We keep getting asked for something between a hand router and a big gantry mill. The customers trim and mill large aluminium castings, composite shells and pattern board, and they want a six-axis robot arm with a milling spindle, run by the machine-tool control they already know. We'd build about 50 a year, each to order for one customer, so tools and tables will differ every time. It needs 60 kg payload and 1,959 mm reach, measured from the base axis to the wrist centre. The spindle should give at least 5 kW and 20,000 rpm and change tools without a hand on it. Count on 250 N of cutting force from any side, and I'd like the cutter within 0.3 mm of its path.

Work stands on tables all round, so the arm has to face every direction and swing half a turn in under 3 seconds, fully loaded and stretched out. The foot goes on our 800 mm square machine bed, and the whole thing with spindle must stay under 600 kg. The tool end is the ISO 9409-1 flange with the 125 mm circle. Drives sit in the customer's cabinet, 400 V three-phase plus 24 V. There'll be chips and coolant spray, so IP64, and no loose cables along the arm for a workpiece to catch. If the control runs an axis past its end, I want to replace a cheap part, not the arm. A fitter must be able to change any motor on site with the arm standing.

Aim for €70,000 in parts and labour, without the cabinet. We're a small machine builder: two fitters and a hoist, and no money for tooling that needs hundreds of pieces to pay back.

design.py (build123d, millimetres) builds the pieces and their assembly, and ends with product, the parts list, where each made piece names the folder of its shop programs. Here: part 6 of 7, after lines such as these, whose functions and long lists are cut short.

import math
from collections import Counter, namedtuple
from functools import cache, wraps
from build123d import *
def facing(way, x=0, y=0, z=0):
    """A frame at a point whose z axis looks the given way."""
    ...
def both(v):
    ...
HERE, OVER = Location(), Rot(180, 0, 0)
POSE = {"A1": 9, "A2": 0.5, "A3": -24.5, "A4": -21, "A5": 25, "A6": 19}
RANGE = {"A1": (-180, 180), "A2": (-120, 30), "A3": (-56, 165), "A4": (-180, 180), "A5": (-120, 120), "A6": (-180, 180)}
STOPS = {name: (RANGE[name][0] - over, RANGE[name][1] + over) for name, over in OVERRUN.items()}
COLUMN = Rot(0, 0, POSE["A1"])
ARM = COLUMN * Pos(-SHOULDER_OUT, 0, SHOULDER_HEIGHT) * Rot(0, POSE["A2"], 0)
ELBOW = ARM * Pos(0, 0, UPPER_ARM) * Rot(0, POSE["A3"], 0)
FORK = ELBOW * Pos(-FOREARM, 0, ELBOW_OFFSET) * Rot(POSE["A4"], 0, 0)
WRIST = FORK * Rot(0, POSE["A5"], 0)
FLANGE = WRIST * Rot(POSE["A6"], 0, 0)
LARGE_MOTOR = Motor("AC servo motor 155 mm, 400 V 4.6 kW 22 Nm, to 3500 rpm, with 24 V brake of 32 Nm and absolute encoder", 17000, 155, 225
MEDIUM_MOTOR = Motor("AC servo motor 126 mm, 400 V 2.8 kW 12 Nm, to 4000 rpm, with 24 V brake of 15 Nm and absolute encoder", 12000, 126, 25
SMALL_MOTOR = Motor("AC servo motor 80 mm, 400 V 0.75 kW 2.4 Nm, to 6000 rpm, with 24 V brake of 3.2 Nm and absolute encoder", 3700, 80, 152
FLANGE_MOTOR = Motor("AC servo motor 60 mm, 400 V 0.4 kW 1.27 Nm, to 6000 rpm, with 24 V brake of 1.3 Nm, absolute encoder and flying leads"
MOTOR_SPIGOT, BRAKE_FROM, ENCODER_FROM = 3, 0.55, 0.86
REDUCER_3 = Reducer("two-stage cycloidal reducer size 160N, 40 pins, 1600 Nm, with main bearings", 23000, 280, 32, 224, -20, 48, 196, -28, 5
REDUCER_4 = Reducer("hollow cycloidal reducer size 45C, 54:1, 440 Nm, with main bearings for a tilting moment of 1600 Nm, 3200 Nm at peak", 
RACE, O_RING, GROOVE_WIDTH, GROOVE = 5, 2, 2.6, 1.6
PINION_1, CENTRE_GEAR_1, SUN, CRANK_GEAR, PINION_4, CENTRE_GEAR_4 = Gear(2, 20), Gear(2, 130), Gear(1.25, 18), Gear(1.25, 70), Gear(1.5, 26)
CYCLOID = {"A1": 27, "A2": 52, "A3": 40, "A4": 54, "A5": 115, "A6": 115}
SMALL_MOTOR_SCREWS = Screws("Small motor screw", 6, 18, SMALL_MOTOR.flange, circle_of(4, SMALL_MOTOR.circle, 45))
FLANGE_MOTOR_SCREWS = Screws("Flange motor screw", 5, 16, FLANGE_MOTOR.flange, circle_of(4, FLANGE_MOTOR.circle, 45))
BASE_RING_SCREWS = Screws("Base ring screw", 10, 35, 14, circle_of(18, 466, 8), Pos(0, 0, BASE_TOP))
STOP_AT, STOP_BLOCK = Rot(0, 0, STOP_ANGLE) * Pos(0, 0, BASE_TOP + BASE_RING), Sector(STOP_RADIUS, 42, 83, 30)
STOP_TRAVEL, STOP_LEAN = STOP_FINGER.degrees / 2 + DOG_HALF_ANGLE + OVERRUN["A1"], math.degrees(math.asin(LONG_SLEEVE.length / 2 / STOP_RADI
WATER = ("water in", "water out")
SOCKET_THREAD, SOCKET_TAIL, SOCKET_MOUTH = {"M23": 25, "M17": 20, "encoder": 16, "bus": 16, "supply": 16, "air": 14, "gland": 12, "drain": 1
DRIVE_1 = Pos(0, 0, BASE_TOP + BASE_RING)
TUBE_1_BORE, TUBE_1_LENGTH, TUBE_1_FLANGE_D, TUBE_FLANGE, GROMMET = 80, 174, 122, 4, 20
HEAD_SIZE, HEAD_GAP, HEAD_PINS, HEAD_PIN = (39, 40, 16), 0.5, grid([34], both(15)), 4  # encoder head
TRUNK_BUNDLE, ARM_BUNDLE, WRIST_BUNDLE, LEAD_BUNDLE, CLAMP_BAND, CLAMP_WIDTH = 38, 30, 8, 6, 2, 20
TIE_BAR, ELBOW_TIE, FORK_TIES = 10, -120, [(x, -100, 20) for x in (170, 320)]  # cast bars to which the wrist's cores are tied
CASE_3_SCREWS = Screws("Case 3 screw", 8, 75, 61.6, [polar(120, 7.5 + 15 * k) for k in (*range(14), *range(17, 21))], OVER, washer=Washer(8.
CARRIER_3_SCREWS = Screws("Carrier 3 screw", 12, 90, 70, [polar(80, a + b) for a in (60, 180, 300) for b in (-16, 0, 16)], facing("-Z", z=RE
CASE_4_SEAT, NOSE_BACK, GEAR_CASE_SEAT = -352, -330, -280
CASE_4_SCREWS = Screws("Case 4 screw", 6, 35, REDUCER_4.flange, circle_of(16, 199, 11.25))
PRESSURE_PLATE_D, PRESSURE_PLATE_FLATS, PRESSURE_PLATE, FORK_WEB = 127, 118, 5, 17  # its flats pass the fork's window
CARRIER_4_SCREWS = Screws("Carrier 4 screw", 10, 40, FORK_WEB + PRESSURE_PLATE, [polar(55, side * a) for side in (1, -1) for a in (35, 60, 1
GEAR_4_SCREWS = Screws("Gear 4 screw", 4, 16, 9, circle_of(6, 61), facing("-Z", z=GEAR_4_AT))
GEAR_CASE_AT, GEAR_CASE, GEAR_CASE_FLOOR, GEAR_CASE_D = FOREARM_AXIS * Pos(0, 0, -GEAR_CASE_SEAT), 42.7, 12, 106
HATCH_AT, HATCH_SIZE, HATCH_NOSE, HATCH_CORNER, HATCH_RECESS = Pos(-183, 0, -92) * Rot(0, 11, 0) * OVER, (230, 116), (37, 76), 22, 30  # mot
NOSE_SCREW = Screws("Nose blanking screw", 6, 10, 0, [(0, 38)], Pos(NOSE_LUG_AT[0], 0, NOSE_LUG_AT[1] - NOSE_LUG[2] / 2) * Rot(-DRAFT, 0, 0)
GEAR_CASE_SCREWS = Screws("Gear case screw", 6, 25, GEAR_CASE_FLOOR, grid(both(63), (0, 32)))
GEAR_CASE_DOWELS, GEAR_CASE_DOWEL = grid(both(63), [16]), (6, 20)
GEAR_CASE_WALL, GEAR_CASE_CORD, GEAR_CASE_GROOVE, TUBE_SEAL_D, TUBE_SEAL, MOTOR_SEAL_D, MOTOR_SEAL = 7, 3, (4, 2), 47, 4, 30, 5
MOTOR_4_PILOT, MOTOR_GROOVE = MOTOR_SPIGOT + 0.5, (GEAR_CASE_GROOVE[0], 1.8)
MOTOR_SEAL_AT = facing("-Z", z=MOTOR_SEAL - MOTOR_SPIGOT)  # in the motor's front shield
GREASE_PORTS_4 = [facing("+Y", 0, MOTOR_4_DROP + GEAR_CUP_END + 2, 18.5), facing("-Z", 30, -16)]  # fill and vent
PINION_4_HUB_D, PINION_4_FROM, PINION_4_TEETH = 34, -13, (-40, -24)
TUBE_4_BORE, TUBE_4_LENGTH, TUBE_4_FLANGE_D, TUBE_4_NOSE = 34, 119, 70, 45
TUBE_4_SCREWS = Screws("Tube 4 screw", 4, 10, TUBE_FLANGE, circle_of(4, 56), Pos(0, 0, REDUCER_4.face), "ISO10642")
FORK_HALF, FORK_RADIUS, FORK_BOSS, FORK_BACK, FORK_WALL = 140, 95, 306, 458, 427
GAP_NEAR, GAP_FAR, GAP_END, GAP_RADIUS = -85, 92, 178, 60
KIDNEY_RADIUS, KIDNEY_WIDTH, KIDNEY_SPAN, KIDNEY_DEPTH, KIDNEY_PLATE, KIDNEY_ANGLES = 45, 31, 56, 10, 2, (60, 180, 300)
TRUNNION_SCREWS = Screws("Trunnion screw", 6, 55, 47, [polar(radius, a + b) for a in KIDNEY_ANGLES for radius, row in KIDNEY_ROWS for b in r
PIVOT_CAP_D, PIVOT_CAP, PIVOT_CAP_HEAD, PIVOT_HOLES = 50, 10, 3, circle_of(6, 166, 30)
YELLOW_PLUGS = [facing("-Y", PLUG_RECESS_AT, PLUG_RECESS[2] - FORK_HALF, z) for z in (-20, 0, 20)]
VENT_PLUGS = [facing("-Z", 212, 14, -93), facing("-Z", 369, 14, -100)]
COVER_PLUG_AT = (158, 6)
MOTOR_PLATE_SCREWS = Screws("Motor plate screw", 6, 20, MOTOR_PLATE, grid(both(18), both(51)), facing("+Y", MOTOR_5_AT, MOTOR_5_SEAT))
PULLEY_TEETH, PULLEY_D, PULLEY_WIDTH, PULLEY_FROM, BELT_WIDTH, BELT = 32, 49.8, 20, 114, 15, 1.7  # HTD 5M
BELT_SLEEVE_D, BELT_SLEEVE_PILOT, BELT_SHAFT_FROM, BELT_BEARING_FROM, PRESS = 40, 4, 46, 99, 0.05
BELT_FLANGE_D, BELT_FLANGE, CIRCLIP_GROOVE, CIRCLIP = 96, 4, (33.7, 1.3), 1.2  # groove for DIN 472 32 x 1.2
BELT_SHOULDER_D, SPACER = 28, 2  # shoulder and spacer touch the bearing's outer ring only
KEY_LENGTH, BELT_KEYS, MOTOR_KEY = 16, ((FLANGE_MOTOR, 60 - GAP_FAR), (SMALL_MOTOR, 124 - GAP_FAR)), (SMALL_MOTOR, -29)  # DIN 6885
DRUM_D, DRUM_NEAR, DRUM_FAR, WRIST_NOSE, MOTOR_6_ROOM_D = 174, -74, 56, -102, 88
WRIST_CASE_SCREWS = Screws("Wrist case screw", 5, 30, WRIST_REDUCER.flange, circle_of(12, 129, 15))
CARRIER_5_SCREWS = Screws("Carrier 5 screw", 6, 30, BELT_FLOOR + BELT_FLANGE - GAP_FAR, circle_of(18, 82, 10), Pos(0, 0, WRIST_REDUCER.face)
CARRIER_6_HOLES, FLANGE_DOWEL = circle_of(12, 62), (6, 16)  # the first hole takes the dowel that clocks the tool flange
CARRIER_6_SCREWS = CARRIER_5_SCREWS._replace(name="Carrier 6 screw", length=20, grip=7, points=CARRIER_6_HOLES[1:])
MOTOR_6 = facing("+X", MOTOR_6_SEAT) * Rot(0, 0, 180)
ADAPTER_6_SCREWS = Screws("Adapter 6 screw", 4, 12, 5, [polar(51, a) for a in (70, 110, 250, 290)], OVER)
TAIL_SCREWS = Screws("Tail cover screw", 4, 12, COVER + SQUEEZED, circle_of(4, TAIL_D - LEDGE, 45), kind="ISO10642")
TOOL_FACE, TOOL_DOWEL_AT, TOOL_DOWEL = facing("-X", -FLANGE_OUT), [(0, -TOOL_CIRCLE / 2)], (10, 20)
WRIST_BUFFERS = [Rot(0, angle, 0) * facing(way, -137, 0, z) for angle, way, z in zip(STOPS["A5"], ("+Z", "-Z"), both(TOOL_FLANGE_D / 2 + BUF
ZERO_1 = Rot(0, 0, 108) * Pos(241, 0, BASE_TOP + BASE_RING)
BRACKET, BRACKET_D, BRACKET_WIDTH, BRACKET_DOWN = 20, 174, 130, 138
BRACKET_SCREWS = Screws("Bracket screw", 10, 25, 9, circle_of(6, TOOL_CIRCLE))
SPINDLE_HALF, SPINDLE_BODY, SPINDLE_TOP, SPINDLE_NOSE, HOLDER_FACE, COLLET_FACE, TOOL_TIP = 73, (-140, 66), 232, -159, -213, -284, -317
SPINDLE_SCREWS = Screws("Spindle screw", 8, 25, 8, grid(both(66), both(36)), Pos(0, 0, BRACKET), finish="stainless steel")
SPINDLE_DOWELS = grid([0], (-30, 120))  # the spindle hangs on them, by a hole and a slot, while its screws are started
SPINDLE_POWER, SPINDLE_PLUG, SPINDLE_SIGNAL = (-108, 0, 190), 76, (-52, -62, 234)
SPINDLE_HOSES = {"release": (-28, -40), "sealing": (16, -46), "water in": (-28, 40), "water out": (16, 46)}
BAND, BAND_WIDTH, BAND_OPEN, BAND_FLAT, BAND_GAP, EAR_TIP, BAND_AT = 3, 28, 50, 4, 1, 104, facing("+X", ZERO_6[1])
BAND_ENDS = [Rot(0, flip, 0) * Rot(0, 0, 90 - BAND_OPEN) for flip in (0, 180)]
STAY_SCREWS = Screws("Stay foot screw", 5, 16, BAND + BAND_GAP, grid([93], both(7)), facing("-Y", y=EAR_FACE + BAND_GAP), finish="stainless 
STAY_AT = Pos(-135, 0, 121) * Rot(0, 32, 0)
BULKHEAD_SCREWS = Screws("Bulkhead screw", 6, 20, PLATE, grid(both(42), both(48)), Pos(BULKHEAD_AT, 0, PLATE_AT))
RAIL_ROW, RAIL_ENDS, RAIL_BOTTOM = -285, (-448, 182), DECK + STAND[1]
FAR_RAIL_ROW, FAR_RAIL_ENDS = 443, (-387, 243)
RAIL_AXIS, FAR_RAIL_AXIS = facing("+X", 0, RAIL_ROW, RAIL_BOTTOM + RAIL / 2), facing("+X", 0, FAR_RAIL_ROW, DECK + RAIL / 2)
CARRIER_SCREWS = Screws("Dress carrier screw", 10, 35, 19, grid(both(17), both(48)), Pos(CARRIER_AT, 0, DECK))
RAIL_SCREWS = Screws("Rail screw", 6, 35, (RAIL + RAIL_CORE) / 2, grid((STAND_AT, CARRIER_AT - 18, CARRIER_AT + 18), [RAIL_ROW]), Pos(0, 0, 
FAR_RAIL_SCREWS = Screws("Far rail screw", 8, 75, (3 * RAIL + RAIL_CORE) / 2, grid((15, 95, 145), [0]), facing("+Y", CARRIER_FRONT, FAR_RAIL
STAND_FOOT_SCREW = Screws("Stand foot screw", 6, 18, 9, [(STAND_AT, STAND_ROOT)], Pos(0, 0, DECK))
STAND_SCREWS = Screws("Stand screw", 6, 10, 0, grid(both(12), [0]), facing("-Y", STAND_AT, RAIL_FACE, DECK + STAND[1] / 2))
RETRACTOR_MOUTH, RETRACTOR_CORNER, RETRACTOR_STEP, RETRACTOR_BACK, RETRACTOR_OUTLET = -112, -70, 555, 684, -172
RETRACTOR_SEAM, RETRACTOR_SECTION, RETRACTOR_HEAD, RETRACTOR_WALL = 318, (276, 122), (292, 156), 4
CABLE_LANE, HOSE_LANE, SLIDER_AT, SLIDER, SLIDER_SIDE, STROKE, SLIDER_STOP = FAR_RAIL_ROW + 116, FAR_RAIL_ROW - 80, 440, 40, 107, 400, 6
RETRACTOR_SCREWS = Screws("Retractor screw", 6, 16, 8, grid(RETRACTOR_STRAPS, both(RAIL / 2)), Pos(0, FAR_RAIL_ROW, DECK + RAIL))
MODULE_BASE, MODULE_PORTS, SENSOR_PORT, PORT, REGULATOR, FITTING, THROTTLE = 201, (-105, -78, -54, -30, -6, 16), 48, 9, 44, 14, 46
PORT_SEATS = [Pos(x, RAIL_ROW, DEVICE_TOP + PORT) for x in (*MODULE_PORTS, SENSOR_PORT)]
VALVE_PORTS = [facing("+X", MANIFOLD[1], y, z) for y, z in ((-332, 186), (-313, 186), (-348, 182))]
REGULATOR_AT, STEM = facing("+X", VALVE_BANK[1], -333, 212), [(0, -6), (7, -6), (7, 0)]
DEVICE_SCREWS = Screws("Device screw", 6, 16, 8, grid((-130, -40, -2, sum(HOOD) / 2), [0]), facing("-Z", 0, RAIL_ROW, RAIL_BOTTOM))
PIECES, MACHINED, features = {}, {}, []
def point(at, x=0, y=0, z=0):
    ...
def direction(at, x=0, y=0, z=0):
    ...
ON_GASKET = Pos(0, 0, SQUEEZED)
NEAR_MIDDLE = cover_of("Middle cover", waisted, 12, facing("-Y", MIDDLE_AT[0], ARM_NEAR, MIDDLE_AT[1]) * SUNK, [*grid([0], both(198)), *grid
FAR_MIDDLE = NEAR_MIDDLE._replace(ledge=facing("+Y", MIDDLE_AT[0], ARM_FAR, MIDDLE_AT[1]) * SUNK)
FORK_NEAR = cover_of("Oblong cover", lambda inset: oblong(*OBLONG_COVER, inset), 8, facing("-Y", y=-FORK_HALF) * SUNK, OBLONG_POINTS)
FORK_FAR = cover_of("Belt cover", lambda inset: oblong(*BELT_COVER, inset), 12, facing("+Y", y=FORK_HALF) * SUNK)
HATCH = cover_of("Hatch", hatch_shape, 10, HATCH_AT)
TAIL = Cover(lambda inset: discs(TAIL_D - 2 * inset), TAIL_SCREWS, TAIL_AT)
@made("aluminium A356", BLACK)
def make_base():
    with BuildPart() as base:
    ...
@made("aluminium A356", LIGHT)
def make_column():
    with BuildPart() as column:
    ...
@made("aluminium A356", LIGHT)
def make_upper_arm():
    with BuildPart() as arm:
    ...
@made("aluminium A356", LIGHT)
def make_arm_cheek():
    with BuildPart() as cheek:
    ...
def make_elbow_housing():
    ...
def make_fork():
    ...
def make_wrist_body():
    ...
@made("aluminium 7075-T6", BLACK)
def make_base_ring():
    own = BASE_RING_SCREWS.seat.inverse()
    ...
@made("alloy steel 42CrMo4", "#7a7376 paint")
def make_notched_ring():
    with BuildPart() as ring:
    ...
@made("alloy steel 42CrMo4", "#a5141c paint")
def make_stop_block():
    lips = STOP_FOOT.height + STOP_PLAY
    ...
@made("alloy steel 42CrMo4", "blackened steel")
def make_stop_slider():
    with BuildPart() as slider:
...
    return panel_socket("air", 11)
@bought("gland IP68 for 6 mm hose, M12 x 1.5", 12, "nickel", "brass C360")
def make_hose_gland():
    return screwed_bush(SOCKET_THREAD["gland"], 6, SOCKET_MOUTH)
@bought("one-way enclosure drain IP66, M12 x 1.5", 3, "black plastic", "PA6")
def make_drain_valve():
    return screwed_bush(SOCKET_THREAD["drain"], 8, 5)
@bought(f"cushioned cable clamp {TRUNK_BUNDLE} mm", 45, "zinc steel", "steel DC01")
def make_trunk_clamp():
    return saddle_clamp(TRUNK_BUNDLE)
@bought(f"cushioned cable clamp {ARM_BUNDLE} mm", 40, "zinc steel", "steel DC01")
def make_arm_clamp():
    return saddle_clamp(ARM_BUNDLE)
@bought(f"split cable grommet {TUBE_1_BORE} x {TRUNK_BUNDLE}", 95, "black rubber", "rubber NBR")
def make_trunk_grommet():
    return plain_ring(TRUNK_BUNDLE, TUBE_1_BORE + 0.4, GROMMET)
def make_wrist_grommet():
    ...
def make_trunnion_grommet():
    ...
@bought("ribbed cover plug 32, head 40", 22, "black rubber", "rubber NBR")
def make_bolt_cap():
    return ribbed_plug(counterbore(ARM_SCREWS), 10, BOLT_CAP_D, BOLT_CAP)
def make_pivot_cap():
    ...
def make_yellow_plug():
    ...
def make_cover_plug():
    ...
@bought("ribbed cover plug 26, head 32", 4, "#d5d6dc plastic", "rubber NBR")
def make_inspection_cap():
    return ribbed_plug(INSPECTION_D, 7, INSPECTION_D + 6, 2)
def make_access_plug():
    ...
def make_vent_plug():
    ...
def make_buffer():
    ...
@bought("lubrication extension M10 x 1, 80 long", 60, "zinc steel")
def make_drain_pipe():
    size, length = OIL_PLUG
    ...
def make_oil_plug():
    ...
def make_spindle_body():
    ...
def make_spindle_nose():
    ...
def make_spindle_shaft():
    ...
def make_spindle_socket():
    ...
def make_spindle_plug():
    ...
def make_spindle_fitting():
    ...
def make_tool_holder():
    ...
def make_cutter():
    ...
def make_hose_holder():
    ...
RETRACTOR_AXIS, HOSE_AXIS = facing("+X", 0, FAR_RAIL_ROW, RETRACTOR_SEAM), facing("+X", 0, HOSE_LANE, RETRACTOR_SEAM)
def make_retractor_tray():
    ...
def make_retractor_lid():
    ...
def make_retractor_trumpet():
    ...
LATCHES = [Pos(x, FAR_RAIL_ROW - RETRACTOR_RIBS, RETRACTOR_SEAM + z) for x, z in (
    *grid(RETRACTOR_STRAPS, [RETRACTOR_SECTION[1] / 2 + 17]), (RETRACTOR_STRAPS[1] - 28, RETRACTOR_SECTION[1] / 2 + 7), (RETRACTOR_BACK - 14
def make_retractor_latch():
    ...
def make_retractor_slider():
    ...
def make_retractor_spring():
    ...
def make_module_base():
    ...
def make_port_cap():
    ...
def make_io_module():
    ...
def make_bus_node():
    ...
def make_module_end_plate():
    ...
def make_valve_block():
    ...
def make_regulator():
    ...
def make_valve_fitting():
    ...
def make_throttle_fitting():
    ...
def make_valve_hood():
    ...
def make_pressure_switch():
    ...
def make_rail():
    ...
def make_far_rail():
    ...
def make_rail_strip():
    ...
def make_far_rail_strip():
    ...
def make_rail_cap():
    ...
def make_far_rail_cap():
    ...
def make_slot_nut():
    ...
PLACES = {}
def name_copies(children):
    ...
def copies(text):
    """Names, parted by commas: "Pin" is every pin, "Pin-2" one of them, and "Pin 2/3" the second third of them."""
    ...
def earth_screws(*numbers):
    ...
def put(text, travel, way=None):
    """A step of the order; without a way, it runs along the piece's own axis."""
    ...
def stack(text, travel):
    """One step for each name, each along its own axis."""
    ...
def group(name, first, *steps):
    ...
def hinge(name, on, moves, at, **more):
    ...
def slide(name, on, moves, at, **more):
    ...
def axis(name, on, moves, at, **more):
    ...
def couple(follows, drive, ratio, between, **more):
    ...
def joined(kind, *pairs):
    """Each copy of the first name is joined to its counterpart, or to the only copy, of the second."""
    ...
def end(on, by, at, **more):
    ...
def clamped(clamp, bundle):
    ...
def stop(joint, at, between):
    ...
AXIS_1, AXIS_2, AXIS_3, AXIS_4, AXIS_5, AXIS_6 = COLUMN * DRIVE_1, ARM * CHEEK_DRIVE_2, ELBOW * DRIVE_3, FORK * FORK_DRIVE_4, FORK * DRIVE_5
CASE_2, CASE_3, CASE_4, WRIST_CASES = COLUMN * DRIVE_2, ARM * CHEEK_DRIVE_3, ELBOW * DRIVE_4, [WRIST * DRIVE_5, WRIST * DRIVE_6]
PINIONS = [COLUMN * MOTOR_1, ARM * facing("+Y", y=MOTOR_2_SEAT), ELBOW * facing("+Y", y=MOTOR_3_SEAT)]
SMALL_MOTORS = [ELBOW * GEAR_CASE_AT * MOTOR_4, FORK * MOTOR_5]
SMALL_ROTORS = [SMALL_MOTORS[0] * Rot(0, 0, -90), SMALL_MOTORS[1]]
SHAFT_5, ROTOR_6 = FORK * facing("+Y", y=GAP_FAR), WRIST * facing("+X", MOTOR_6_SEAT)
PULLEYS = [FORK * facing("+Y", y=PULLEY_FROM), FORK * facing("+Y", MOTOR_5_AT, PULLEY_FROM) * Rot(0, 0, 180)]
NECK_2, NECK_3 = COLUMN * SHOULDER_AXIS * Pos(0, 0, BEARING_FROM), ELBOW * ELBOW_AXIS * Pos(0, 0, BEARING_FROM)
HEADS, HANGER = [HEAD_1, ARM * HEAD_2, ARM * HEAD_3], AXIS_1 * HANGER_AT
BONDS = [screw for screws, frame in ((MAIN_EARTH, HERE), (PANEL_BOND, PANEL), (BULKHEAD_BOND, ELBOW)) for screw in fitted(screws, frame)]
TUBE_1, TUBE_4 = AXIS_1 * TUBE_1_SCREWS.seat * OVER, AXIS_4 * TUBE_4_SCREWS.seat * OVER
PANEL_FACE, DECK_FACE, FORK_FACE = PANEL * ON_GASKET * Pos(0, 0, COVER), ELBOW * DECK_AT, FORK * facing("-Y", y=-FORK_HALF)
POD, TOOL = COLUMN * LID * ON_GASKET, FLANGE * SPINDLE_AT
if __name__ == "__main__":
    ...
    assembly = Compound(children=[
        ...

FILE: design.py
        *[ARM * cover.ledge * make_middle_gasket() for cover in (NEAR_MIDDLE, FAR_MIDDLE)],  # Middle gasket
        *[ARM * cover.ledge * ON_GASKET * make_middle_cover() for cover in (NEAR_MIDDLE, FAR_MIDDLE)],  # Middle cover
        *fitted(NEAR_MIDDLE.screws, ARM * NEAR_MIDDLE.ledge, ARM * FAR_MIDDLE.ledge),  # Middle cover screw

        CASE_3 * make_reducer_3_case(),  # Reducer 3 case-1
        CASE_3 * O_RING_AT * make_reducer_3_o_ring(),  # Reducer 3 o ring-1
        *[place * make_case_3_washer() for place in washer_seats(CASE_3_SCREWS, CASE_3)],  # Case 3 washer
        *fitted(CASE_3_SCREWS, CASE_3),  # Case 3 screw
        AXIS_3 * make_reducer_3_carrier(),  # Reducer 3 carrier-1
        AXIS_3 * Pos(0, 0, REDUCER_3.face) * IN_GROOVE * make_carrier_3_o_ring(),  # Carrier 3 o ring-1
        *[AXIS_3 * place * make_reducer_3_crank() for place in CRANKS_3],  # Reducer 3 crank
        *fitted(CARRIER_3_SCREWS, AXIS_3),  # Carrier 3 screw
        NECK_3 * make_elbow_bearing_inner(),  # Elbow bearing inner-1
        NECK_3 * make_elbow_bearing_outer(),  # Elbow bearing outer-1
        ELBOW * make_elbow_housing(),  # Elbow housing-1
        *fitted(NOSE_SCREW, ELBOW),  # Nose blanking screw
        ELBOW * HATCH.ledge * make_hatch_gasket(),  # Hatch gasket-1
        ELBOW * HATCH.ledge * ON_GASKET * make_hatch(),  # Hatch-1
        *fitted(HATCH.screws, ELBOW * HATCH.ledge),  # Hatch screw
        ELBOW * GEAR_CASE_AT * make_gear_case(),  # Gear case-1
        *fitted(GEAR_CASE_SCREWS, ELBOW * GEAR_CASE_AT),  # Gear case screw
        *[ELBOW * GEAR_CASE_AT * Pos(x, y, GEAR_CASE_FLOOR - GEAR_CASE_DOWEL[1]) * make_gear_case_dowel() for x, y in GEAR_CASE_DOWELS],  # Gear case dowel
        ELBOW * GEAR_CASE_AT * Pos(0, 0, (GEAR_CASE - GEAR_CASE_GROOVE[1] + GEAR_CASE_SEAT - CASE_4_SEAT + REDUCER_4.back) / 2) * make_gear_case_o_ring(),  # Gear case o ring-1
        SMALL_MOTORS[0] * MOTOR_SEAL_AT * make_motor_seal(),  # Motor seal-1
        SMALL_MOTORS[0] * Pos(0, 0, -(MOTOR_SPIGOT + MOTOR_4_PILOT + MOTOR_GROOVE[1]) / 2) * make_motor_o_ring(),  # Motor o ring-1
        *[ELBOW * GEAR_CASE_AT * port * make_oil_plug() for port in GREASE_PORTS_4],  # Oil plug
        ELBOW * GEAR_CASE_AT * Pos(0, 0, GEAR_CASE_FLOOR - TUBE_SEAL) * make_tube_seal(),  # Tube seal-1
        *[place * make_small_motor_stator() for place in SMALL_MOTORS],  # Small motor stator
        *[place * make_small_motor_brake() for place in SMALL_MOTORS],  # Small motor brake
        *[place * make_small_motor_encoder() for place in SMALL_MOTORS],  # Small motor encoder
        *[place * make_small_motor_rotor() for place in SMALL_ROTORS],  # Small motor rotor
        *[place * key_seat(*MOTOR_KEY) * make_motor_key() for place in SMALL_ROTORS],  # Motor key
        *fitted(SMALL_MOTOR_SCREWS, *SMALL_MOTORS),  # Small motor screw
        SMALL_ROTORS[0] * make_pinion_4(),  # Pinion 4-1
        SMALL_ROTORS[0] * on_shaft(SMALL_MOTOR.shaft, (PINION_4_TEETH[1] + PINION_4_FROM) / 2) * make_set_screw(),  # Set screw-4
        CASE_4 * make_reducer_4_case(),  # Reducer 4 case-1
        CASE_4 * O_RING_AT * make_reducer_4_o_ring(),  # Reducer 4 o ring-1
        *fitted(CASE_4_SCREWS, CASE_4),  # Case 4 screw
        CASE_4 * make_reducer_4_input(),  # Reducer 4 input-1
        CASE_4 * GEAR_4_SCREWS.seat * make_centre_gear_4(),  # Centre gear 4-1
        *fitted(GEAR_4_SCREWS, CASE_4),  # Gear 4 screw
        AXIS_4 * make_reducer_4_carrier(),  # Reducer 4 carrier-1
        AXIS_4 * TUBE_4_SCREWS.seat * IN_GROOVE * make_tube_4_o_ring(),  # Tube 4 o ring-1
        AXIS_4 * CARRIER_4_SCREWS.seat * Pos(0, 0, FORK_WEB) * make_pressure_plate(),  # Pressure plate-1
        *fitted(CARRIER_4_SCREWS, AXIS_4),  # Carrier 4 screw
        TUBE_4 * make_cable_tube_4(),  # Cable tube 4-1
        *fitted(TUBE_4_SCREWS, AXIS_4),  # Tube 4 screw
        TUBE_4 * Pos(0, 0, -TUBE_FLANGE - TUBE_4_NOSE) * make_wrist_grommet(),  # Wrist grommet-1

        FORK * make_fork(),  # Fork-1
        *[FORK * facing("-X", GAP_END + 1) * Pos(p) * make_access_plug() for p in CARRIER_4_SCREWS.points],  # Access plug
        *[FORK_FACE * Rot(0, 0, angle) * Pos(0, 0, -KIDNEY_DEPTH) * make_kidney_plate() for angle in KIDNEY_ANGLES],  # Kidney plate
        *fitted(TRUNNION_SCREWS, FORK),  # Trunnion screw
        FORK_FACE * Pos(0, 0, -PIVOT_CAP_HEAD) * make_pivot_cap(),  # Pivot cap-1
        *[FORK * place * make_yellow_plug() for place in YELLOW_PLUGS],  # Yellow plug
        *[FORK * place * make_vent_plug() for place in VENT_PLUGS],  # Vent plug
        *[FORK * seat * make_buffer() for seat in WRIST_BUFFERS],  # Buffer
        FORK * FORK_NEAR.ledge * make_oblong_gasket(),  # Oblong gasket-1
        FORK * FORK_NEAR.ledge * ON_GASKET * make_oblong_cover(),  # Oblong cover-1
        *fitted(FORK_NEAR.screws, FORK * FORK_NEAR.ledge),  # Oblong cover screw
        FORK_FACE * Pos(COVER_PLUG_AT) * make_cover_plug(),  # Cover plug-1
        FORK * FORK_FAR.ledge * make_belt_gasket(),  # Belt gasket-1
        FORK * FORK_FAR.ledge * ON_GASKET * make_belt_cover(),  # Belt cover-1
        *fitted(FORK_FAR.screws, FORK * FORK_FAR.ledge),  # Belt cover screw
        FORK * MOTOR_PLATE_SCREWS.seat * make_motor_plate(),  # Motor plate-1
        *fitted(MOTOR_PLATE_SCREWS, FORK),  # Motor plate screw
        *[place * make_pulley() for place in PULLEYS],  # Pulley
        *[place * on_shaft(SMALL_MOTOR.shaft, PULLEY_WIDTH / 2) * make_set_screw() for place in PULLEYS],  # Set screw
        PULLEYS[0] * Pos(0, 0, PULLEY_WIDTH / 2) * make_belt(),  # Belt-1
        SHAFT_5 * make_belt_sleeve(),  # Belt sleeve-1
        SHAFT_5 * make_belt_shaft(),  # Belt shaft-1
        SHAFT_5 * Pos(0, 0, BELT_BEARING_FROM - GAP_FAR - SPACER) * make_bearing_spacer(),  # Bearing spacer-1
        SHAFT_5 * Pos(0, 0, BELT_BEARING_FROM - GAP_FAR - SPACER - CIRCLIP_GROOVE[1]) * make_circlip(),  # Circlip-1
        SHAFT_5 * key_seat(*BELT_KEYS[0]) * make_input_key(),  # Input key-1
        SHAFT_5 * key_seat(*BELT_KEYS[1]) * make_pulley_key(),  # Pulley key-1
        SHAFT_5 * Pos(0, 0, BELT_BEARING_FROM - GAP_FAR) * make_belt_bearing_inner(),  # Belt bearing inner-1
        SHAFT_5 * Pos(0, 0, BELT_BEARING_FROM - GAP_FAR) * make_belt_bearing_outer(),  # Belt bearing outer-1
        FORK * TRUNNION_SCREWS.seat * OVER * make_trunnion(),  # Trunnion-1
        FORK * TRUNNION_SCREWS.seat * OVER * make_trunnion_grommet(),  # Trunnion grommet-1
        FORK * facing("+Y", y=DRUM_NEAR) * make_wrist_bearing_inner(),  # Wrist bearing inner-1
        FORK * facing("+Y", y=DRUM_NEAR) * make_wrist_bearing_outer(),  # Wrist bearing outer-1

        WRIST * make_wrist_body(),  # Wrist body-1
        *[place * make_wrist_reducer_case() for place in WRIST_CASES],  # Wrist reducer case
        *[place * O_RING_AT * make_wrist_reducer_o_ring() for place in WRIST_CASES],  # Wrist reducer o ring
        *fitted(WRIST_CASE_SCREWS, *WRIST_CASES),  # Wrist case screw
        *[place * make_wrist_reducer_carrier() for place in (AXIS_5, AXIS_6)],  # Wrist reducer carrier
        *[place * make_wrist_reducer_input() for place in (AXIS_5, WRIST_CASES[1])],  # Wrist reducer input
        *fitted(CARRIER_5_SCREWS, AXIS_5),  # Carrier 5 screw
        WRIST * MOTOR_6 * make_adapter_6(),  # Adapter 6-1
        *fitted(ADAPTER_6_SCREWS, WRIST * MOTOR_6),  # Adapter 6 screw
        WRIST * MOTOR_6 * make_flange_motor_stator(),  # Flange motor stator-1
        WRIST * MOTOR_6 * make_flange_motor_brake(),  # Flange motor brake-1
        WRIST * MOTOR_6 * make_flange_motor_encoder(),  # Flange motor encoder-1
        ROTOR_6 * make_flange_motor_rotor(),  # Flange motor rotor-1
        *fitted(FLANGE_MOTOR_SCREWS, WRIST * MOTOR_6),  # Flange motor screw
        WRIST * TAIL.ledge * make_tail_gasket(),  # Tail gasket-1
        WRIST * TAIL.ledge * ON_GASKET * make_tail_cover(),  # Tail cover-1
        *fitted(TAIL_SCREWS, WRIST * TAIL.ledge),  # Tail cover screw

        FLANGE * TOOL_FLANGE_AT * make_tool_flange(),  # Tool flange-1
        *fitted(CARRIER_6_SCREWS, AXIS_6),  # Carrier 6 screw
        FLANGE * TOOL_FLANGE_AT * Pos(*CARRIER_6_HOLES[0], CARRIER_6_SCREWS.grip - FLANGE_DOWEL[1]) * make_flange_dowel(),  # Flange dowel-1
        FLANGE * TOOL_FACE * Pos(*TOOL_DOWEL_AT[0], -TOOL_DOWEL[1] / 2) * make_tool_dowel(),  # Tool dowel-1
        FLANGE * TOOL_FACE * make_spindle_bracket(),  # Spindle bracket-1
        *fitted(BRACKET_SCREWS, FLANGE * TOOL_FACE),  # Bracket screw
        *[FLANGE * TOOL_FACE * Pos(x, y, BRACKET - TOOL_DOWEL[1] / 2) * make_spindle_dowel() for x, y in SPINDLE_DOWELS],  # Spindle dowel
        TOOL * make_spindle_body(),  # Spindle body-1
        TOOL * make_spindle_nose(),  # Spindle nose-1
        TOOL * make_spindle_shaft(),  # Spindle shaft-1
        TOOL * Pos(SPINDLE_POWER) * make_spindle_socket(),  # Spindle socket-1
        TOOL * Pos(SPINDLE_POWER) * make_spindle_plug(),  # Spindle plug-1
        *[TOOL * Pos(x, y, SPINDLE_TOP) * make_spindle_fitting() for x, y in SPINDLE_HOSES.values()],  # Spindle fitting
        *fitted(SPINDLE_SCREWS, FLANGE * TOOL_FACE),  # Spindle screw
        TOOL * make_tool_holder(),  # Tool holder-1
        TOOL * make_cutter(),  # Cutter-1
        FLANGE * BAND_AT * make_flange_band(),  # Flange band-1
        FLANGE * BAND_AT * make_stay_foot(),  # Stay foot-1

        *fitted(STAY_SCREWS, *[FLANGE * BAND_AT * at for at in BAND_ENDS]),  # Stay foot screw
        FLANGE * STAY_AT * make_hose_stay(),  # Hose stay-1
        FLANGE * make_hose_holder(),  # Hose holder-1

        ELBOW * PLATE_SEAT * Pos(0, 0, -GROOVE) * make_bulkhead_gasket(),  # Bulkhead gasket-1
        ELBOW * PLATE_SEAT * make_bulkhead_plate(),  # Bulkhead plate-1
        *fitted(BULKHEAD_SCREWS, ELBOW),  # Bulkhead screw
        ELBOW * DECK_AT * make_dress_carrier(),  # Dress carrier-1
        *fitted(CARRIER_SCREWS, ELBOW),  # Dress carrier screw
        ELBOW * make_retractor_tray(),  # Retractor tray-1
        ELBOW * make_retractor_lid(),  # Retractor lid-1
        ELBOW * HOSE_AXIS * make_retractor_trumpet(),  # Retractor trumpet-1
        ELBOW * HOSE_AXIS * Pos(0, 0, RETRACTOR_MOUTH + RETRACTOR_WALL) * make_retractor_spring(),  # Retractor spring-1
        ELBOW * HOSE_AXIS * Pos(0, 0, SLIDER_AT) * make_retractor_slider(),  # Retractor slider-1
        *[ELBOW * place * make_retractor_latch() for place in LATCHES],  # Retractor latch
        *fitted(RETRACTOR_SCREWS, ELBOW),  # Retractor screw
        ELBOW * make_module_base(),  # Module base-1
        ELBOW * make_io_module(),  # Io module-1
        ELBOW * make_bus_node(),  # Bus node-1
        ELBOW * make_module_end_plate(),  # Module end plate-1
        *[ELBOW * seat * make_port_cap() for seat in PORT_SEATS[1:5]],  # Port cap
        ELBOW * make_valve_block(),  # Valve block-1
        ELBOW * REGULATOR_AT * make_regulator(),  # Regulator-1
        *[ELBOW * port * make_throttle_fitting() for port in VALVE_PORTS[:2]],  # Throttle fitting
        ELBOW * VALVE_PORTS[2] * make_valve_fitting(),  # Valve fitting-1
        ELBOW * make_valve_hood(),  # Valve hood-1
        ELBOW * make_pressure_switch(),  # Pressure switch-1
        *fitted(DEVICE_SCREWS, ELBOW),  # Device screw
        *[ELBOW * screws.seat * Pos(p) * make_slot_nut() for screws in (DEVICE_SCREWS, RETRACTOR_SCREWS) for p in screws.points],  # Slot nut
        ELBOW * DECK_AT * make_rail_stand(),  # Rail stand-1
        *fitted(STAND_FOOT_SCREW, ELBOW),  # Stand foot screw
        *fitted(STAND_SCREWS, ELBOW),  # Stand screw
        ELBOW * make_rail(),  # Rail-1
        ELBOW * make_rail_strip(),  # Rail strip-1
        *[ELBOW * RAIL_AXIS * Pos(0, 0, x) * way * make_rail_cap() for x, way in zip(RAIL_ENDS, (OVER, HERE))],  # Rail cap
        *fitted(RAIL_SCREWS, ELBOW),  # Rail screw
        ELBOW * make_far_rail(),  # Far rail-1
        ELBOW * make_far_rail_strip(),  # Far rail strip-1
        *[ELBOW * FAR_RAIL_AXIS * Pos(0, 0, x) * way * make_far_rail_cap() for x, way in zip(FAR_RAIL_ENDS, (OVER, HERE))],  # Far rail cap
        *fitted(FAR_RAIL_SCREWS, ELBOW),  # Far rail screw
    ])

    name_copies(assembly.children)
    UP, NEAR, FAR, FORWARD, DECK_UP = [0, 0, 1], direction(COLUMN, y=-1), direction(COLUMN, y=1), direction(ELBOW, x=-1), direction(ELBOW, z=1)
    SUN_STAGE = CRANK_GEAR.teeth / SUN.teeth
    FIRST_SCREWS = [copies(name)[::6] for name in ("Carrier 2 screw", "Case 3 screw")]
    UNDER_DOG = "Base ring screw-12"
    MODULE_PARTS, VALVE_PARTS = "Module base, Io module, Bus node, Module end plate, Port cap", "Valve block, Regulator, Throttle fitting, Valve fitting, Valve hood, Pressure switch"
    MOTOR_PLUGS = [("Large motor encoder-1", LARGE_MOTOR, "M23 8"), ("Large motor encoder-2", LARGE_MOTOR, "M23 8"), ("Medium motor encoder-1", MEDIUM_MOTOR, "M23 8"),
                   ("Small motor stator-1", SMALL_MOTOR, "M17 8"), ("Small motor stator-2", SMALL_MOTOR, "M17 8"), ("Flange motor stator-1", FLANGE_MOTOR, "lead")]
    MOTOR_ENDS = [end(on, plug, PLACES[on] * motor_socket(motor), keyed=f"coding insert {k}") for k, (on, motor, plug) in enumerate(MOTOR_PLUGS, 1)]
    MOTOR_AMPS, HYBRID_CABLES = (10, 10, 6, 2, 2, 1.2), ((1.5, 12.7), (1.5, 12.7), (1, 11), (0.5, 7))
    WRIST_TIES = [FORK * facing("+X", *p) for p in FORK_TIES]
    WRIST_PLUG = WRIST_TIES[0] * Pos(0, 0, (FORK_TIES[1][0] - FORK_TIES[0][0]) / 2)  # the wrist unit parts here, behind the oblong cover
    GLANDS = dict(zip((f"{side} {name}" for side in ("panel", "deck") for name in WATER), copies("Hose gland")))
    WATER_JOINTS = {name: PLACES[GLANDS[f"deck {name}"]] * Pos(0, 0, SOCKET_MOUTH + 12) for name in WATER}  # push-in, in the open
    PORTS = [end("Module base-1", "M12 8", ELBOW * seat, keyed="numbered ports") for seat in PORT_SEATS]
    VALVE_ENDS = [end(fitting, "fitting", PLACES[fitting] * Pos(0, 0, length)) for fitting, length in zip(copies("Throttle fitting, Valve fitting"), (THROTTLE, THROTTLE, FITTING))]
    ENCODER_ENDS = [end(f"Encoder head-{k}", "M8 8", head * facing(way, HEAD_SIZE[0] / 3, int(way[0] + "1") * HEAD_SIZE[1] / 2, HEAD_SIZE[2] - 6)) for k, (head, way) in enumerate(zip(HEADS, ("+Y", "-Y", "+Y")), 1)]
    PANEL_LEADS = {"motor 1": 330, "motor 2": 300, "motor 3": 282, "spindle": 272, "motor 4": 300, "motor 5": 280, "motor 6": 265, "encoder 2": 345, "encoder 3": 320, "bus": 255, "supply": 268, "air": 345}
    LINKS_EARTHED = ("column", "arm", "elbow", "fork")
    COIL_ENDS = [clamped(clamp, TRUNK_BUNDLE) for clamp in copies("Trunk clamp")]
    CONDUIT = [(-215, HOSE_LANE, 303), (-298, HOSE_LANE, 244), (-340, HOSE_LANE, 175), (-385, 420, 105), (-480, 530, 60), (-590, 490, 90), (-668, 310, 150), (-700, 120, 230)]

    product = {
        "name": "CNC machining robot, six axes, 60 kg, 1959 mm",
        "yearly": 50,
        "pieces": PIECES,
        "bodies": {
            "base": ["Base-1"],
            "trailing stop": copies("Stop slider, Long crush sleeve, Crush sleeve screw 1/3"),
            "input 1": copies("Reducer 1 input, Centre gear 1, Gear 1 screw"),
            "rotor 1": copies("Large motor rotor-1, Pinion 1, Set screw-1, Pinion bearing inner-1"),
            "rotor 2": copies("Large motor rotor-2, Pinion 2, Set screw-2, Pinion bearing inner-2"),
            "column": copies("""Column, Carrier 1 o ring, Tube 1 o ring, Adapter o ring-1, Adapter o ring-2, Oil plug-5, Oil plug-6, Notched ring dowel, Stop dog, Stop dog screw, Earth lock washer-2, Earth screw-2,
                Reducer 1 carrier, Carrier 1 screw, Cable tube 1, Tube 1 screw, Trunk grommet, Small encoder ring-1, Small encoder ring screw 1/2, Notched ring,
                Notched ring screw, Zero plate, Inspection cap, Pod gasket, Pod lid, Pod lid screw, Cap gasket, Pod cap, Pod cap screw, Large adapter, Large adapter screw, Shaft seal-1, Shaft seal-2,
                Pinion bearing outer-1, Pinion bearing outer-2, Large motor stator, Large motor brake, Large motor encoder, Large motor screw, Cable post, Cable bridge-1, Bridge screw 1/2,
                Trunk hanger, Trunk hanger screw, Trunk clamp-2, Clamp screw 2/6,
                Arm clamp-1, Clamp screw 3/6, Reducer 2 case, Reducer 2 o ring, Case 2 screw, Shoulder bearing inner, Large encoder ring, Large encoder ring screw"""),
            **{f"crank {n}.{k}": [f"Reducer {n} crank-{k}"] for n in (2, 3) for k in (1, 2, 3)},
            "upper arm": copies("""Upper arm, Arm cheek, Arm dowel, Arm screw, Bolt cap, Blanking screw, Elbow blanking screw, Oil plug-1, Oil plug-2, Oil plug-3, Oil plug-4, Passage gasket, Pressure ring,
                Medium crush sleeve, Short crush sleeve, Crush sleeve screw 2/3, Crush sleeve screw 3/3, Arm washer, Case 3 washer, Shoulder liner, Elbow liner, Shoulder wave spring, Elbow wave spring,
                Zero block-2, Zero block-3, Zero block screw 2/3, Zero block screw 3/3, Reducer 2 carrier, Carrier 2 o ring,
                Carrier 2 screw, Shoulder bearing outer, Elbow bearing outer, Encoder head-2, Encoder head-3, Encoder head screw 2/3, Encoder head screw 3/3, Arm clamp-2, Arm clamp-3,
                Earth lock washer-3, Earth screw-3, Clamp screw 4/6, Clamp screw 5/6, Shoulder gasket, Shoulder cover, Shoulder cover screw, Far shoulder gasket, Far shoulder cover, Far shoulder cover screw, Elbow gasket,
                Elbow cover, Elbow cover screw, Far elbow cover, Far elbow cover screw, Middle gasket, Middle cover, Middle cover screw, Reducer 3 case, Reducer 3 o ring, Case 3 screw"""),
            "rotor 3": copies("Medium motor rotor, Pinion 3, Set screw-3, Pinion bearing inner-3"),
            "rotor 4": copies("Small motor rotor-1, Motor key-1, Pinion 4, Set screw-4"),
            "input 4": copies("Reducer 4 input, Centre gear 4, Gear 4 screw"),
            "elbow": copies(f"""Elbow housing, Carrier 3 o ring, Adapter o ring-3, Gear case dowel, Gear case o ring, Tube seal, Motor seal, Motor o ring, Oil plug-8, Oil plug-9, Bulkhead gasket,
                Hatch gasket, Hatch, Hatch screw, Drain valve-3, Nose blanking screw, Earth lock washer-4, Earth screw-4, Earth lock washer-16, Bonding screw-4,
                Reducer 3 carrier, Carrier 3 screw, Elbow bearing inner, Small encoder ring-2, Small encoder ring screw 2/2, Medium adapter, Medium adapter screw,
                Shaft seal-3, Pinion bearing outer-3, Medium motor stator, Medium motor brake, Medium motor encoder, Medium motor screw, Long cable post, Cable bridge-2, Bridge screw 2/2,
                Arm clamp-4, Clamp screw 6/6, Gear case, Gear case screw, Small motor stator-1, Small motor brake-1, Small motor encoder-1, Small motor screw 1/2, Reducer 4 case,
                Reducer 4 o ring, Case 4 screw, Bulkhead plate, Bulkhead screw, Dress carrier, Dress carrier screw, Power socket-5, Bus socket-2, Supply socket-2, Hose union-2, Hose gland 2/2,
                Retractor tray, Retractor lid, Retractor trumpet, Retractor latch, Retractor screw, {MODULE_PARTS}, {VALVE_PARTS},
                Device screw, Slot nut, Rail stand, Stand foot screw, Stand screw, Rail, Rail strip, Rail cap, Rail screw, Far rail, Far rail strip, Far rail cap, Far rail screw"""),
            "slider": copies("Retractor slider, Retractor spring"),
            "rotor 5": copies("Small motor rotor-2, Motor key-2, Pulley-2, Set screw-6"),
            "input 5": copies("Belt shaft, Wrist reducer input-1, Input key, Pulley key, Pulley-1, Set screw-5, Belt bearing inner"),
            "fork": copies(f"""Fork, Reducer 4 carrier, Tube 4 o ring, Carrier 4 screw, Cable tube 4, Tube 4 screw, Wrist grommet, Access plug, Kidney plate, Trunnion screw, Pivot cap, Yellow plug, Vent plug,
                Pressure plate, Bearing spacer, {earth_screws(5, 6)},
                Buffer, Cover plug, Circlip, Trunnion grommet, Oblong gasket, Oblong cover, Oblong cover screw, Belt gasket, Belt cover, Belt cover screw, Motor plate, Motor plate screw, Small motor stator-2, Small motor brake-2,
                Small motor encoder-2, Small motor screw 2/2, Belt, Belt sleeve, Belt bearing outer, Trunnion, Wrist bearing inner, Wrist reducer carrier-1, Carrier 5 screw"""),
            "rotor 6": copies("Flange motor rotor, Wrist reducer input-2"),
            "wrist": copies(f"""Wrist body, Wrist bearing outer, Wrist reducer case, Wrist reducer o ring, Wrist case screw, Adapter 6, Adapter 6 screw, Flange motor stator, Flange motor brake,
                Flange motor encoder, Flange motor screw, Tail gasket, Tail cover, Tail cover screw, {earth_screws(7)}"""),
            "flange": copies("""Tool flange, Wrist reducer carrier-2, Carrier 6 screw, Tool dowel, Spindle bracket, Bracket screw, Spindle body, Spindle nose, Spindle socket, Spindle plug,
                Spindle fitting, Spindle screw, Spindle dowel, Flange dowel, Flange band, Stay foot, Stay foot screw, Hose stay, Hose holder"""),
            "spindle": copies("Spindle shaft, Tool holder, Cutter")},
        "joins": [
            *joined("press", ("Shaft seal", "Large adapter, Medium adapter"), ("Pinion bearing inner", "Pinion 1, Pinion 2, Pinion 3"),
                    ("Shoulder bearing inner, Inspection cap", "Column"), ("Elbow bearing inner", "Elbow housing"), ("Notched ring dowel", "Notched ring"), ("Cover plug", "Oblong cover"),
                    ("Arm dowel, Bolt cap", "Arm cheek"), ("Trunk grommet", "Cable tube 1"), ("Wrist grommet", "Cable tube 4"), ("Access plug, Pivot cap, Yellow plug", "Fork"),
                    ("Belt bearing inner", "Belt shaft"), ("Wrist bearing inner, Trunnion grommet", "Trunnion"), ("Tool dowel, Flange dowel", "Tool flange"), ("Spindle dowel", "Spindle bracket"),
                    ("Stop dowel", "Base ring"), ("Gear case dowel, Tube seal", "Gear case"), ("Motor seal", "Small motor stator-1")),
            *joined("press", ("Tool holder", "Spindle shaft")),  # the spindle's drawbar pulls it into the taper
            *joined("press", ("Regulator, Throttle fitting, Valve fitting", "Valve block")),
            *joined("press", ("Rail cap", "Rail"), ("Far rail cap", "Far rail")),
            *joined("snap", ("Rail strip, Far rail strip", "Rail, Far rail")),
            *joined("glue", ("Zero plate", "Column"), ("Shoulder liner, Elbow liner", "Upper arm")),
            *joined("clamp", ("Hose holder", "Hose stay"), ("Flange band", "Tool flange"))],
        "joints": [
            axis("A1", "base", "column", DRIVE_1),
            axis("A2", "column", "upper arm", ARM * facing("+Y")),
            axis("A3", "upper arm", "elbow", ELBOW * facing("+Y")),
            # The conduit draws the retractor out before a wrist axis reaches its ends; the spindle is turned crosswise before axis 5 reaches its ends.
            axis("A4", "elbow", "fork", FORK * facing("+X", FORK_BACK), after={"retractor": STROKE, "A6": -POSE["A6"]}),
            axis("A5", "fork", "wrist", FORK * facing("+Y"), after={"retractor": STROKE, "A6": -90 - POSE["A6"]}),
            axis("A6", "wrist", "flange", WRIST * facing("+X", WRIST_NOSE), after={"retractor": STROKE}),
            hinge("input 1", "column", "input 1", AXIS_1),
            hinge("rotor 1", "column", "rotor 1", PINIONS[0]),
            *[hinge(f"crank 2.{k}", "upper arm", f"crank 2.{k}", AXIS_2 * place * OVER) for k, place in enumerate(CRANKS_2, 1)],
            hinge("rotor 2", "column", "rotor 2", PINIONS[1]),
            *[hinge(f"crank 3.{k}", "elbow", f"crank 3.{k}", AXIS_3 * place * OVER) for k, place in enumerate(CRANKS_3, 1)],
            hinge("rotor 3", "elbow", "rotor 3", PINIONS[2]),
            hinge("input 4", "elbow", "input 4", CASE_4 * OVER),
            hinge("rotor 4", "elbow", "rotor 4", SMALL_MOTORS[0]),
            hinge("input 5", "fork", "input 5", SHAFT_5),
            hinge("rotor 5", "fork", "rotor 5", SMALL_MOTORS[1] * OVER),
            hinge("rotor 6", "wrist", "rotor 6", ROTOR_6),
            hinge("spindle", "flange", "spindle", TOOL),
            hinge("trailing stop", "base", "trailing stop", STOP_AT, range=list(both(STOP_TRAVEL))),
            slide("retractor", "elbow", "slider", PLACES["Retractor slider-1"] * OVER, range=[0, STROKE], holds_by="load")],  # the conduit draws it
        "followers": [{"joint": "trailing stop", "between": ["Stop slider-1", "Stop dog-1"], "pushed": True}],
        "springs": [{"copy": "Retractor spring-1", "from": ["elbow", point(PLACES["Retractor spring-1"])], "to": ["slider", point(PLACES["Retractor slider-1"])]}],
        "stops": [stop(joint, at, between) for joint, ends, pairs in (
            ("trailing stop", both(STOP_TRAVEL), ("Long crush sleeve-1, Stop block", "Long crush sleeve-2, Stop block")),
            ("A2", STOPS["A2"], ("Medium crush sleeve-1, Column", "Medium crush sleeve-2, Column")),
            ("A3", STOPS["A3"], ("Elbow housing, Short crush sleeve-2", "Elbow housing, Short crush sleeve-1")),
            ("A5", STOPS["A5"], ("Flange band, Buffer-1", "Flange band, Buffer-2")),
            ("retractor", (0, STROKE), ("Retractor slider, Retractor tray",) * 2)) for at, between in zip(ends, pairs)],
        "couples": [
            couple("input 1", "A1", CYCLOID["A1"], "Reducer 1 input, Reducer 1 carrier", unit=True),
            couple("rotor 1", "input 1", -CENTRE_GEAR_1.teeth / PINION_1.teeth, "Pinion 1, Centre gear 1"),
            *[couple(f"crank 2.{k}", "A2", -CYCLOID["A2"], f"Reducer 2 crank-{k}, Reducer 2 carrier", unit=True) for k in (1, 2, 3)],
            couple("rotor 2", "crank 2.1", -SUN_STAGE - 1 / CYCLOID["A2"], "Pinion 2, Reducer 2 crank-1"),
            *[couple(f"crank 3.{k}", "A3", CYCLOID["A3"], f"Reducer 3 crank-{k}, Reducer 3 carrier", unit=True) for k in (1, 2, 3)],
            couple("rotor 3", "crank 3.1", -SUN_STAGE, "Pinion 3, Reducer 3 crank-1"),
            couple("input 4", "A4", CYCLOID["A4"], "Reducer 4 input, Reducer 4 carrier", unit=True),
            couple("rotor 4", "input 4", -CENTRE_GEAR_4.teeth / PINION_4.teeth, "Pinion 4, Centre gear 4"),
            couple("input 5", "A5", CYCLOID["A5"] + 1, "Wrist reducer input-1, Wrist reducer case-1", unit=True),
            {"follows": "rotor 5", "drive": "input 5", "between": ["Pulley-2", "Pulley-1"], "belt": "Belt-1"},
            couple("rotor 6", "A6", -CYCLOID["A6"], "Wrist reducer input-2, Wrist reducer carrier-2", unit=True)],
        # Rated: motor torque x ratio (176, 203, 156, 116, 116, 115) x 0.8 (A2: 0.85), or the reducer's rating if that is less.
        "drives": [{"joint": joint, "by": copies(by), "rated": rated, "peak": peak, "speed": speed, "brake": joint in RANGE} for joint, by, rated, peak, speed in (
            ("A1", "Large motor stator-1, Large motor rotor-1", 2550, 6370, 100),
            ("A2", "Large motor stator-2, Large motor rotor-2", 3720, 8500, 100),
            ("A3", "Medium motor stator, Medium motor rotor", 1500, 4000, 130),
            ("A4", "Small motor stator-1, Small motor rotor-1", 220, 660, 220),
            ("A5", "Small motor stator-2, Small motor rotor-2", 220, 660, 220),
            ("A6", "Flange motor stator, Flange motor rotor", 115, 345, 300),
            ("spindle", "Spindle body, Spindle shaft", 4.8, 5.7, 144000))],
        "tools": [{"on": "Tool flange-1", "at": point(FLANGE * TOOL_FACE), "payload_kg": 60}],
        "order": [
            {"put": ["Base-1"]},
            *stack("Floor gasket, Floor plate, Floor plate screw, Drain valve-1, Drain valve-2, Earth lock washer-13, Bonding screw-1", 40), *stack(earth_screws(1), 120),
            group("reducer 1", "Reducer 1 case, Reducer 1 carrier, Reducer 1 input", put("Reducer 1 o ring", -60), *stack("Centre gear 1, Gear 1 screw", 50),
                  *stack("Carrier 1 o ring, Tube 1 o ring", 50), put("Cable tube 1", -200), *stack("Tube 1 screw, Small encoder ring-1, Small encoder ring screw 1/2", 50)),
            group("notched ring", "Notched ring", put("Notched ring dowel", 30)),
            group("column", "Column", put("@notched ring", 100, [0, 0, -1]), *stack("Notched ring screw, Stop dog, Stop dog screw, Zero plate", 80), put("Oil plug-5, Oil plug-6", 340)),
            # The screw that will lie under the dog is dropped into its hole beforehand. The column is turned by hand to free each screw for the driver.
            group("turntable", "Base ring", *stack(f"Zero pin, {UNDER_DOG}", 45), put("@reducer 1", 200, UP), *stack("Case 1 screw, Drain pipe, Oil plug-7", 160), put("@column", 200, UP), put("Carrier 1 screw", 180),
                  *stack("Trunk hanger, Trunk hanger screw", 120)),
            put("@turntable", 100, UP),
            *[{"put": [screw], "path": [[0, 0, 48], [x, y, 0]]} for screw, (x, y) in zip(copies("Base ring screw"), BASE_RING_SCREWS.points) if screw != UNDER_DOG],
            group("stop slider", "Stop slider", *stack("Long crush sleeve-1, Crush sleeve screw-1, Long crush sleeve-2, Crush sleeve screw-2", 80)),
            group("stop block", "Stop block", put("@stop slider", 60, [0, 0, -1])), put("@stop block", 120, direction(STOP_AT, x=1)),
            *[{"put": copies(name), "path": [[0, 0, 48], direction(STOP_AT, x=150)]} for name in ("Stop dowel", "Stop screw")],
            group("head 1", "Head bracket", *stack("Encoder head-1, Encoder head screw 1/3", 40)),
            *[{"put": names, "path": [[0, 0, -170], [240, 0, 0]]} for names in (["@head 1"], copies("Head bracket washer"), copies("Head bracket screw"))],
            *[{"put": copies(name), "path": [[0, 0, 60], direction(ZERO_1, x=100)]} for name in ("Zero block-1", "Zero block screw 1/3")],
            *[group(f"adapter {k}", adapter, put(f"Shaft seal-{k}", -40)) for k, adapter in enumerate(copies("Large adapter, Medium adapter"), 1)],
            *[group(f"pinion {k}", f"Pinion {k}", put(f"Pinion bearing inner-{k}, Pinion bearing outer-{k}", -170)) for k in (1, 2, 3)],
            *[group(f"motor {k}", ", ".join(f"{size} motor {part}-{n}" for part in ("stator", "rotor", "brake", "encoder")), put(f"@pinion {k}", 60, direction(PINIONS[k - 1], z=-1)), put(f"Set screw-{k}", 100))
              for k, size, n in ((1, "Large", 1), (2, "Large", 2), (3, "Medium", 1))],
            put("Adapter o ring-1", 320), put("@adapter 1", 320, UP), put("Large adapter screw 1/2", 320), put("@motor 1", 400, UP), put("Large motor screw 1/2", 320),
            put("Adapter o ring-2", 400), put("@adapter 2", 400, FAR), put("Large adapter screw 2/2", 400), put("@motor 2", 550, FAR),
            *stack("Large motor screw 2/2, Cable post", 400), put("Shoulder bearing inner, Shoulder bearing outer", 300),
            *stack("Large encoder ring, Large encoder ring screw, Cable bridge-1, Bridge screw 1/2", 300),
            group("reducer 2", "Reducer 2 case, Reducer 2 carrier, Reducer 2 crank", put("Reducer 2 o ring", -50), put("Carrier 2 o ring", 50)),
            put("@reducer 2", 350, NEAR), put("Case 2 screw", 350),
            # The cheek floats on its two pilots, under a few slack screws, until the far bearings have lined both axes up; then all are tightened.
            put("Arm cheek", 300, NEAR), put("Pressure ring", 120), put(", ".join(FIRST_SCREWS[0]), 300), put("Arm dowel", -520),

            group("gear case", "Gear case", *stack("Tube seal, Gear case o ring, Motor o ring, Oil plug-8, Oil plug-9", 50)),
            group("drive 4", "Small motor stator-1, Small motor rotor-1, Small motor brake-1, Small motor encoder-1", put("Motor seal", 60),
                  {"put": ["Motor key-1"], "path": [direction(SMALL_ROTORS[0], x=6), direction(ELBOW, x=-40)]}, put("Pinion 4", -50), put("Set screw-4", 60),
                  put("@gear case", 60, FORWARD), put("Small motor screw 1/2", 200)),
            group("reducer 3", "Reducer 3 case, Reducer 3 carrier, Reducer 3 crank", put("Reducer 3 o ring", -60), put("Carrier 3 o ring", 50)),
            group("reducer 4", "Reducer 4 case, Reducer 4 carrier, Reducer 4 input", put("Reducer 4 o ring", -50), *stack("Centre gear 4, Gear 4 screw", 40),
                  put("Tube 4 o ring", 30), put("Cable tube 4", -140), put("Tube 4 screw", 70)),
            group("elbow", "Elbow housing",
                  {"put": ["@drive 4"], "path": [direction(ELBOW, x=-6), direction(ELBOW, z=32), direction(ELBOW, x=-300)]}, *stack("Gear case dowel, Gear case screw", 140),
                  put("@reducer 4", 130, FORWARD), put("Case 4 screw", 110), put("@reducer 3", 100, NEAR), put("Carrier 3 screw", 140),
                  put("Adapter o ring-3", 230), put("@adapter 3", 230, FAR), put("Medium adapter screw", 230), put("@motor 3", 340, FAR), *stack("Medium motor screw, Long cable post", 310),
                  put("Elbow bearing inner, Elbow bearing outer", 150),
                  *stack("Small encoder ring-2, Small encoder ring screw 2/2, Cable bridge-2, Bridge screw 2/2", 130)),
            put("@elbow", 560, FAR), put("Case 3 washer", 250), put(", ".join(FIRST_SCREWS[1]), 250),
            group("upper arm", "Upper arm", *stack("Shoulder liner, Elbow liner", -120), *stack("Shoulder wave spring, Elbow wave spring", 120),
                  *[put(name, 65) for name in copies("Medium crush sleeve") + copies("Crush sleeve screw")[2:4]],
                  *[put(name, 45) for name in copies("Short crush sleeve") + copies("Crush sleeve screw")[4:]], *stack("Passage gasket, Zero block-3, Zero block screw 3/3", 70)),
            put("@upper arm", 520, FAR), *stack("Arm washer, Arm screw", 260),
            *[put(", ".join(screw for screw in copies(name) if screw not in first), 300) for name, first in zip(("Carrier 2 screw", "Case 3 screw"), FIRST_SCREWS)],
            put("Encoder head-2, Encoder head-3", 220), put("Encoder head screw 2/3, Encoder head screw 3/3", 220),
            *stack("Bolt cap, Blanking screw, Elbow blanking screw", 260), *stack("Oil plug-1, Oil plug-2, Oil plug-3, Oil plug-4", 30), *stack("Zero block-2, Zero block screw 2/3", 70),

            group("drive 6", "Flange motor stator, Flange motor rotor, Flange motor brake, Flange motor encoder", put("Adapter 6", -50), put("Flange motor screw", 180)),
            *[group(f"reducer {k + 4}", f"Wrist reducer case-{k}, Wrist reducer carrier-{k}, Wrist reducer input-{k}", put(f"Wrist reducer o ring-{k}", -40)) for k in (1, 2)],
            group("trunnion", "Trunnion", put("Wrist bearing inner, Wrist bearing outer", 30)),  # it draws back by its float while the wrist enters the fork
            group("wrist", "Wrist body", put("@drive 6", 210, direction(WRIST, x=-1)), put("Adapter 6 screw", 60),
                  put("@reducer 6", 60, direction(WRIST, x=-1)), put("Wrist case screw 2/2", 60), put("@reducer 5", 60, direction(WRIST, y=1)), put("Wrist case screw 1/2", 60),
                  put("@trunnion", 30, direction(WRIST, y=-1))),
            group("drive 5", "Small motor stator-2, Small motor rotor-2, Small motor brake-2, Small motor encoder-2", put("Motor plate", 60), put("Small motor screw 2/2", 200),
                  *stack("Motor key-2, Pulley-2", 40), put("Set screw-6", 70)),
            group("belt shaft", "Belt shaft", put("Belt bearing inner, Belt bearing outer", -70), put("Belt sleeve", 70), *stack("Bearing spacer, Circlip", -70), *stack("Input key, Pulley key", 60)),
            put("Fork", 70, FORWARD),
            *[{"put": copies(name), "path": [direction(FORK, x=-165), direction(FORK, y=-230)]} for name in ("Pressure plate", "Carrier 4 screw")],  # set through the window; only the key passes the access holes
            put("Access plug", 300),
            put("@wrist", 220, direction(FORK, x=-1)), put("@belt shaft", 120, direction(FORK, y=1)), *stack("Carrier 5 screw, Kidney plate, Trunnion screw", 120),
            *stack("Pulley-1, Set screw-5, Buffer-1, Buffer-2", 40),
            put("@drive 5", 240, direction(FORK, y=1)), put("Motor plate screw", 80),
            {"put": ["Belt-1"], "in_place": "wound"},  # endless: it slides on together with the first pulley, and the motor plate's slots tension it

            # The cable set is made up on the panel and its bracket, and is drawn in through the panel's opening while every cover is still off.
            group("panel", "Connector panel", put(", ".join(copies("Power socket")[:4]) + ", Small power socket, Signal socket, Bus socket-1, Supply socket-1, Hose union-1, Hose gland 1/2", 40),
                  put("Trunk bracket", 40, [-1, 0, 0]), put("Earth lock washer-14, Earth lock washer-15", 40), put("Bonding screw-2, Bonding screw-3", 40),
                  *stack(earth_screws(8, 9, 10, 11, 12) + ", Trunk clamp-1, Clamp screw 1/6, Coil saddle, Coil saddle washer, Coil saddle screw", 90)),
            group("bulkhead", "Bulkhead plate", put("Power socket-5, Bus socket-2, Supply socket-2, Hose union-2, Hose gland 2/2", 40)),
            *stack("Panel gasket, Bulkhead gasket", 40),
            *stack(earth_screws(2, 3, 4, 5, 6), 90),
            *[{"put": [name], "path": [direction(WRIST, x=56), direction(FORK, z=-200)]} for name in copies(earth_screws(7))],
            *stack("Trunk clamp-2, Clamp screw 2/6", 60), put("Arm clamp", 90), put("Clamp screw 2/3, Clamp screw 3/3", 90),
            {"put": copies("Trunk grommet, Wrist grommet, Trunnion grommet"), "in_place": "opened"},
            put("@panel", 260, [1, 0, 0]), put("Panel screw", 50),
            put("@bulkhead", 150, DECK_UP), *stack("Bulkhead screw, Earth lock washer-16, Bonding screw-4", 150),

            group("tool flange", "Tool flange", put("Flange band", 60)),
            put("@tool flange", 80, direction(FLANGE, x=-1)), *stack("Flange dowel, Carrier 6 screw, Tool dowel", 80),
            group("stay", "Stay foot", put("Hose stay", 40)), put("@stay", 60, direction(FLANGE, z=1)), *stack("Stay foot screw 1/2, Stay foot screw 2/2", 40),
            group("bracket", "Spindle bracket", put("Spindle dowel", 40)),
            put("@bracket", 100, direction(FLANGE, x=-1)), put("Bracket screw", 60),
            put("Hose holder", 80, direction(FLANGE * STAY_AT, z=1)),
            put("Spindle body, Spindle nose, Spindle shaft, Spindle socket, Spindle plug, Spindle fitting", 60, direction(FLANGE, x=-1)),
            *[{"put": [screw], "path": [direction(PLACES[screw], z=28), direction(FLANGE * TOOL_FACE, x=x)]} for screw, (x, _) in zip(copies("Spindle screw"), SPINDLE_SCREWS.points)],
            group("tool", "Tool holder", put("Cutter", -50)), put("@tool", 50, direction(FLANGE, z=-1)),

            *stack("Dress carrier, Dress carrier screw, Rail stand, Stand foot screw, Stand screw", 100),
            group("far rail", "Far rail", put("Slot nut 2/2", 300, direction(ELBOW, x=1)), *stack("Far rail cap-1, Far rail cap-2", 20)),
            put("@far rail", 60, FAR), put("Far rail screw", 100), put("Far rail strip", 20, NEAR),
            *stack("Retractor tray, Retractor screw", 150),
            group("rail", "Rail", put("Slot nut 1/2", 340, direction(ELBOW, x=1)), put("Rail strip", 20, NEAR), *stack("Rail cap-1, Rail cap-2", 20),
                  put(MODULE_PARTS, 80, NEAR), put(VALVE_PARTS, 100, NEAR), put("Device screw", 40)),
            put("@rail", 100, DECK_UP), put("Rail screw", 100),
            *[put(f"Retractor {name}", 100, DECK_UP) for name in ("slider", "spring", "trumpet")], put("Retractor lid, Retractor latch", 100),

            *stack("Pod gasket, Pod lid, Pod lid screw, Cap gasket, Pod cap, Pod cap screw, Inspection cap", 60),
            *stack("Shoulder gasket, Shoulder cover, Shoulder cover screw, Elbow gasket-1, Elbow cover, Elbow cover screw, Middle gasket-1, Middle cover-1, Middle cover screw 1/2", 150),
            put("Elbow gasket-2", -150),
            *stack("Far elbow cover, Far elbow cover screw, Far shoulder gasket, Far shoulder cover, Far shoulder cover screw, Middle gasket-2, Middle cover-2, Middle cover screw 2/2", 150),
            *stack("Hatch gasket, Hatch", 40), {"put": copies("Hatch screw"), "path": [direction(ELBOW * HATCH_AT, z=40), direction(ELBOW * HATCH_AT, x=-250, z=40)]},
            *stack("Drain valve-3, Nose blanking screw", 40), *stack("Tail gasket, Tail cover, Tail cover screw", 25),
            *stack("Oblong gasket, Oblong cover, Oblong cover screw, Cover plug, Belt gasket, Belt cover, Belt cover screw, Pivot cap, Yellow plug, Vent plug", 60),
            *[{"put": copies(f"{name} {half}/2"), "path": [[0, 0, 50], [0, side, 0]]} for name in ("Anchor washer", "Anchor") for half, side in ((1, 300), (2, -300))]],
        "show": [
            {"move": {"A1": -35, "A2": -12, "A3": 6, "A4": 21, "A5": 5, "A6": -19}, "seconds": 1.2},
            {"move": {"A2": -44, "A3": 9, "A5": 34, "spindle": 1440}, "seconds": 1},
            {"move": {"A1": 25, "A6": 10, "spindle": 5760}, "seconds": 1.8, "steady": True},
            {"move": {"A2": -30, "A3": 30, "A4": 70, "A5": -88, "A6": -45, "spindle": 8640}, "seconds": 1.3},
            {"move": {"A1": 0, "A2": -25, "A3": 130, "A4": 21, "A5": -70, "A6": -60, "spindle": 11520}, "seconds": 1.4},
            {"move": dict.fromkeys(RANGE, 0), "seconds": 1.3}],
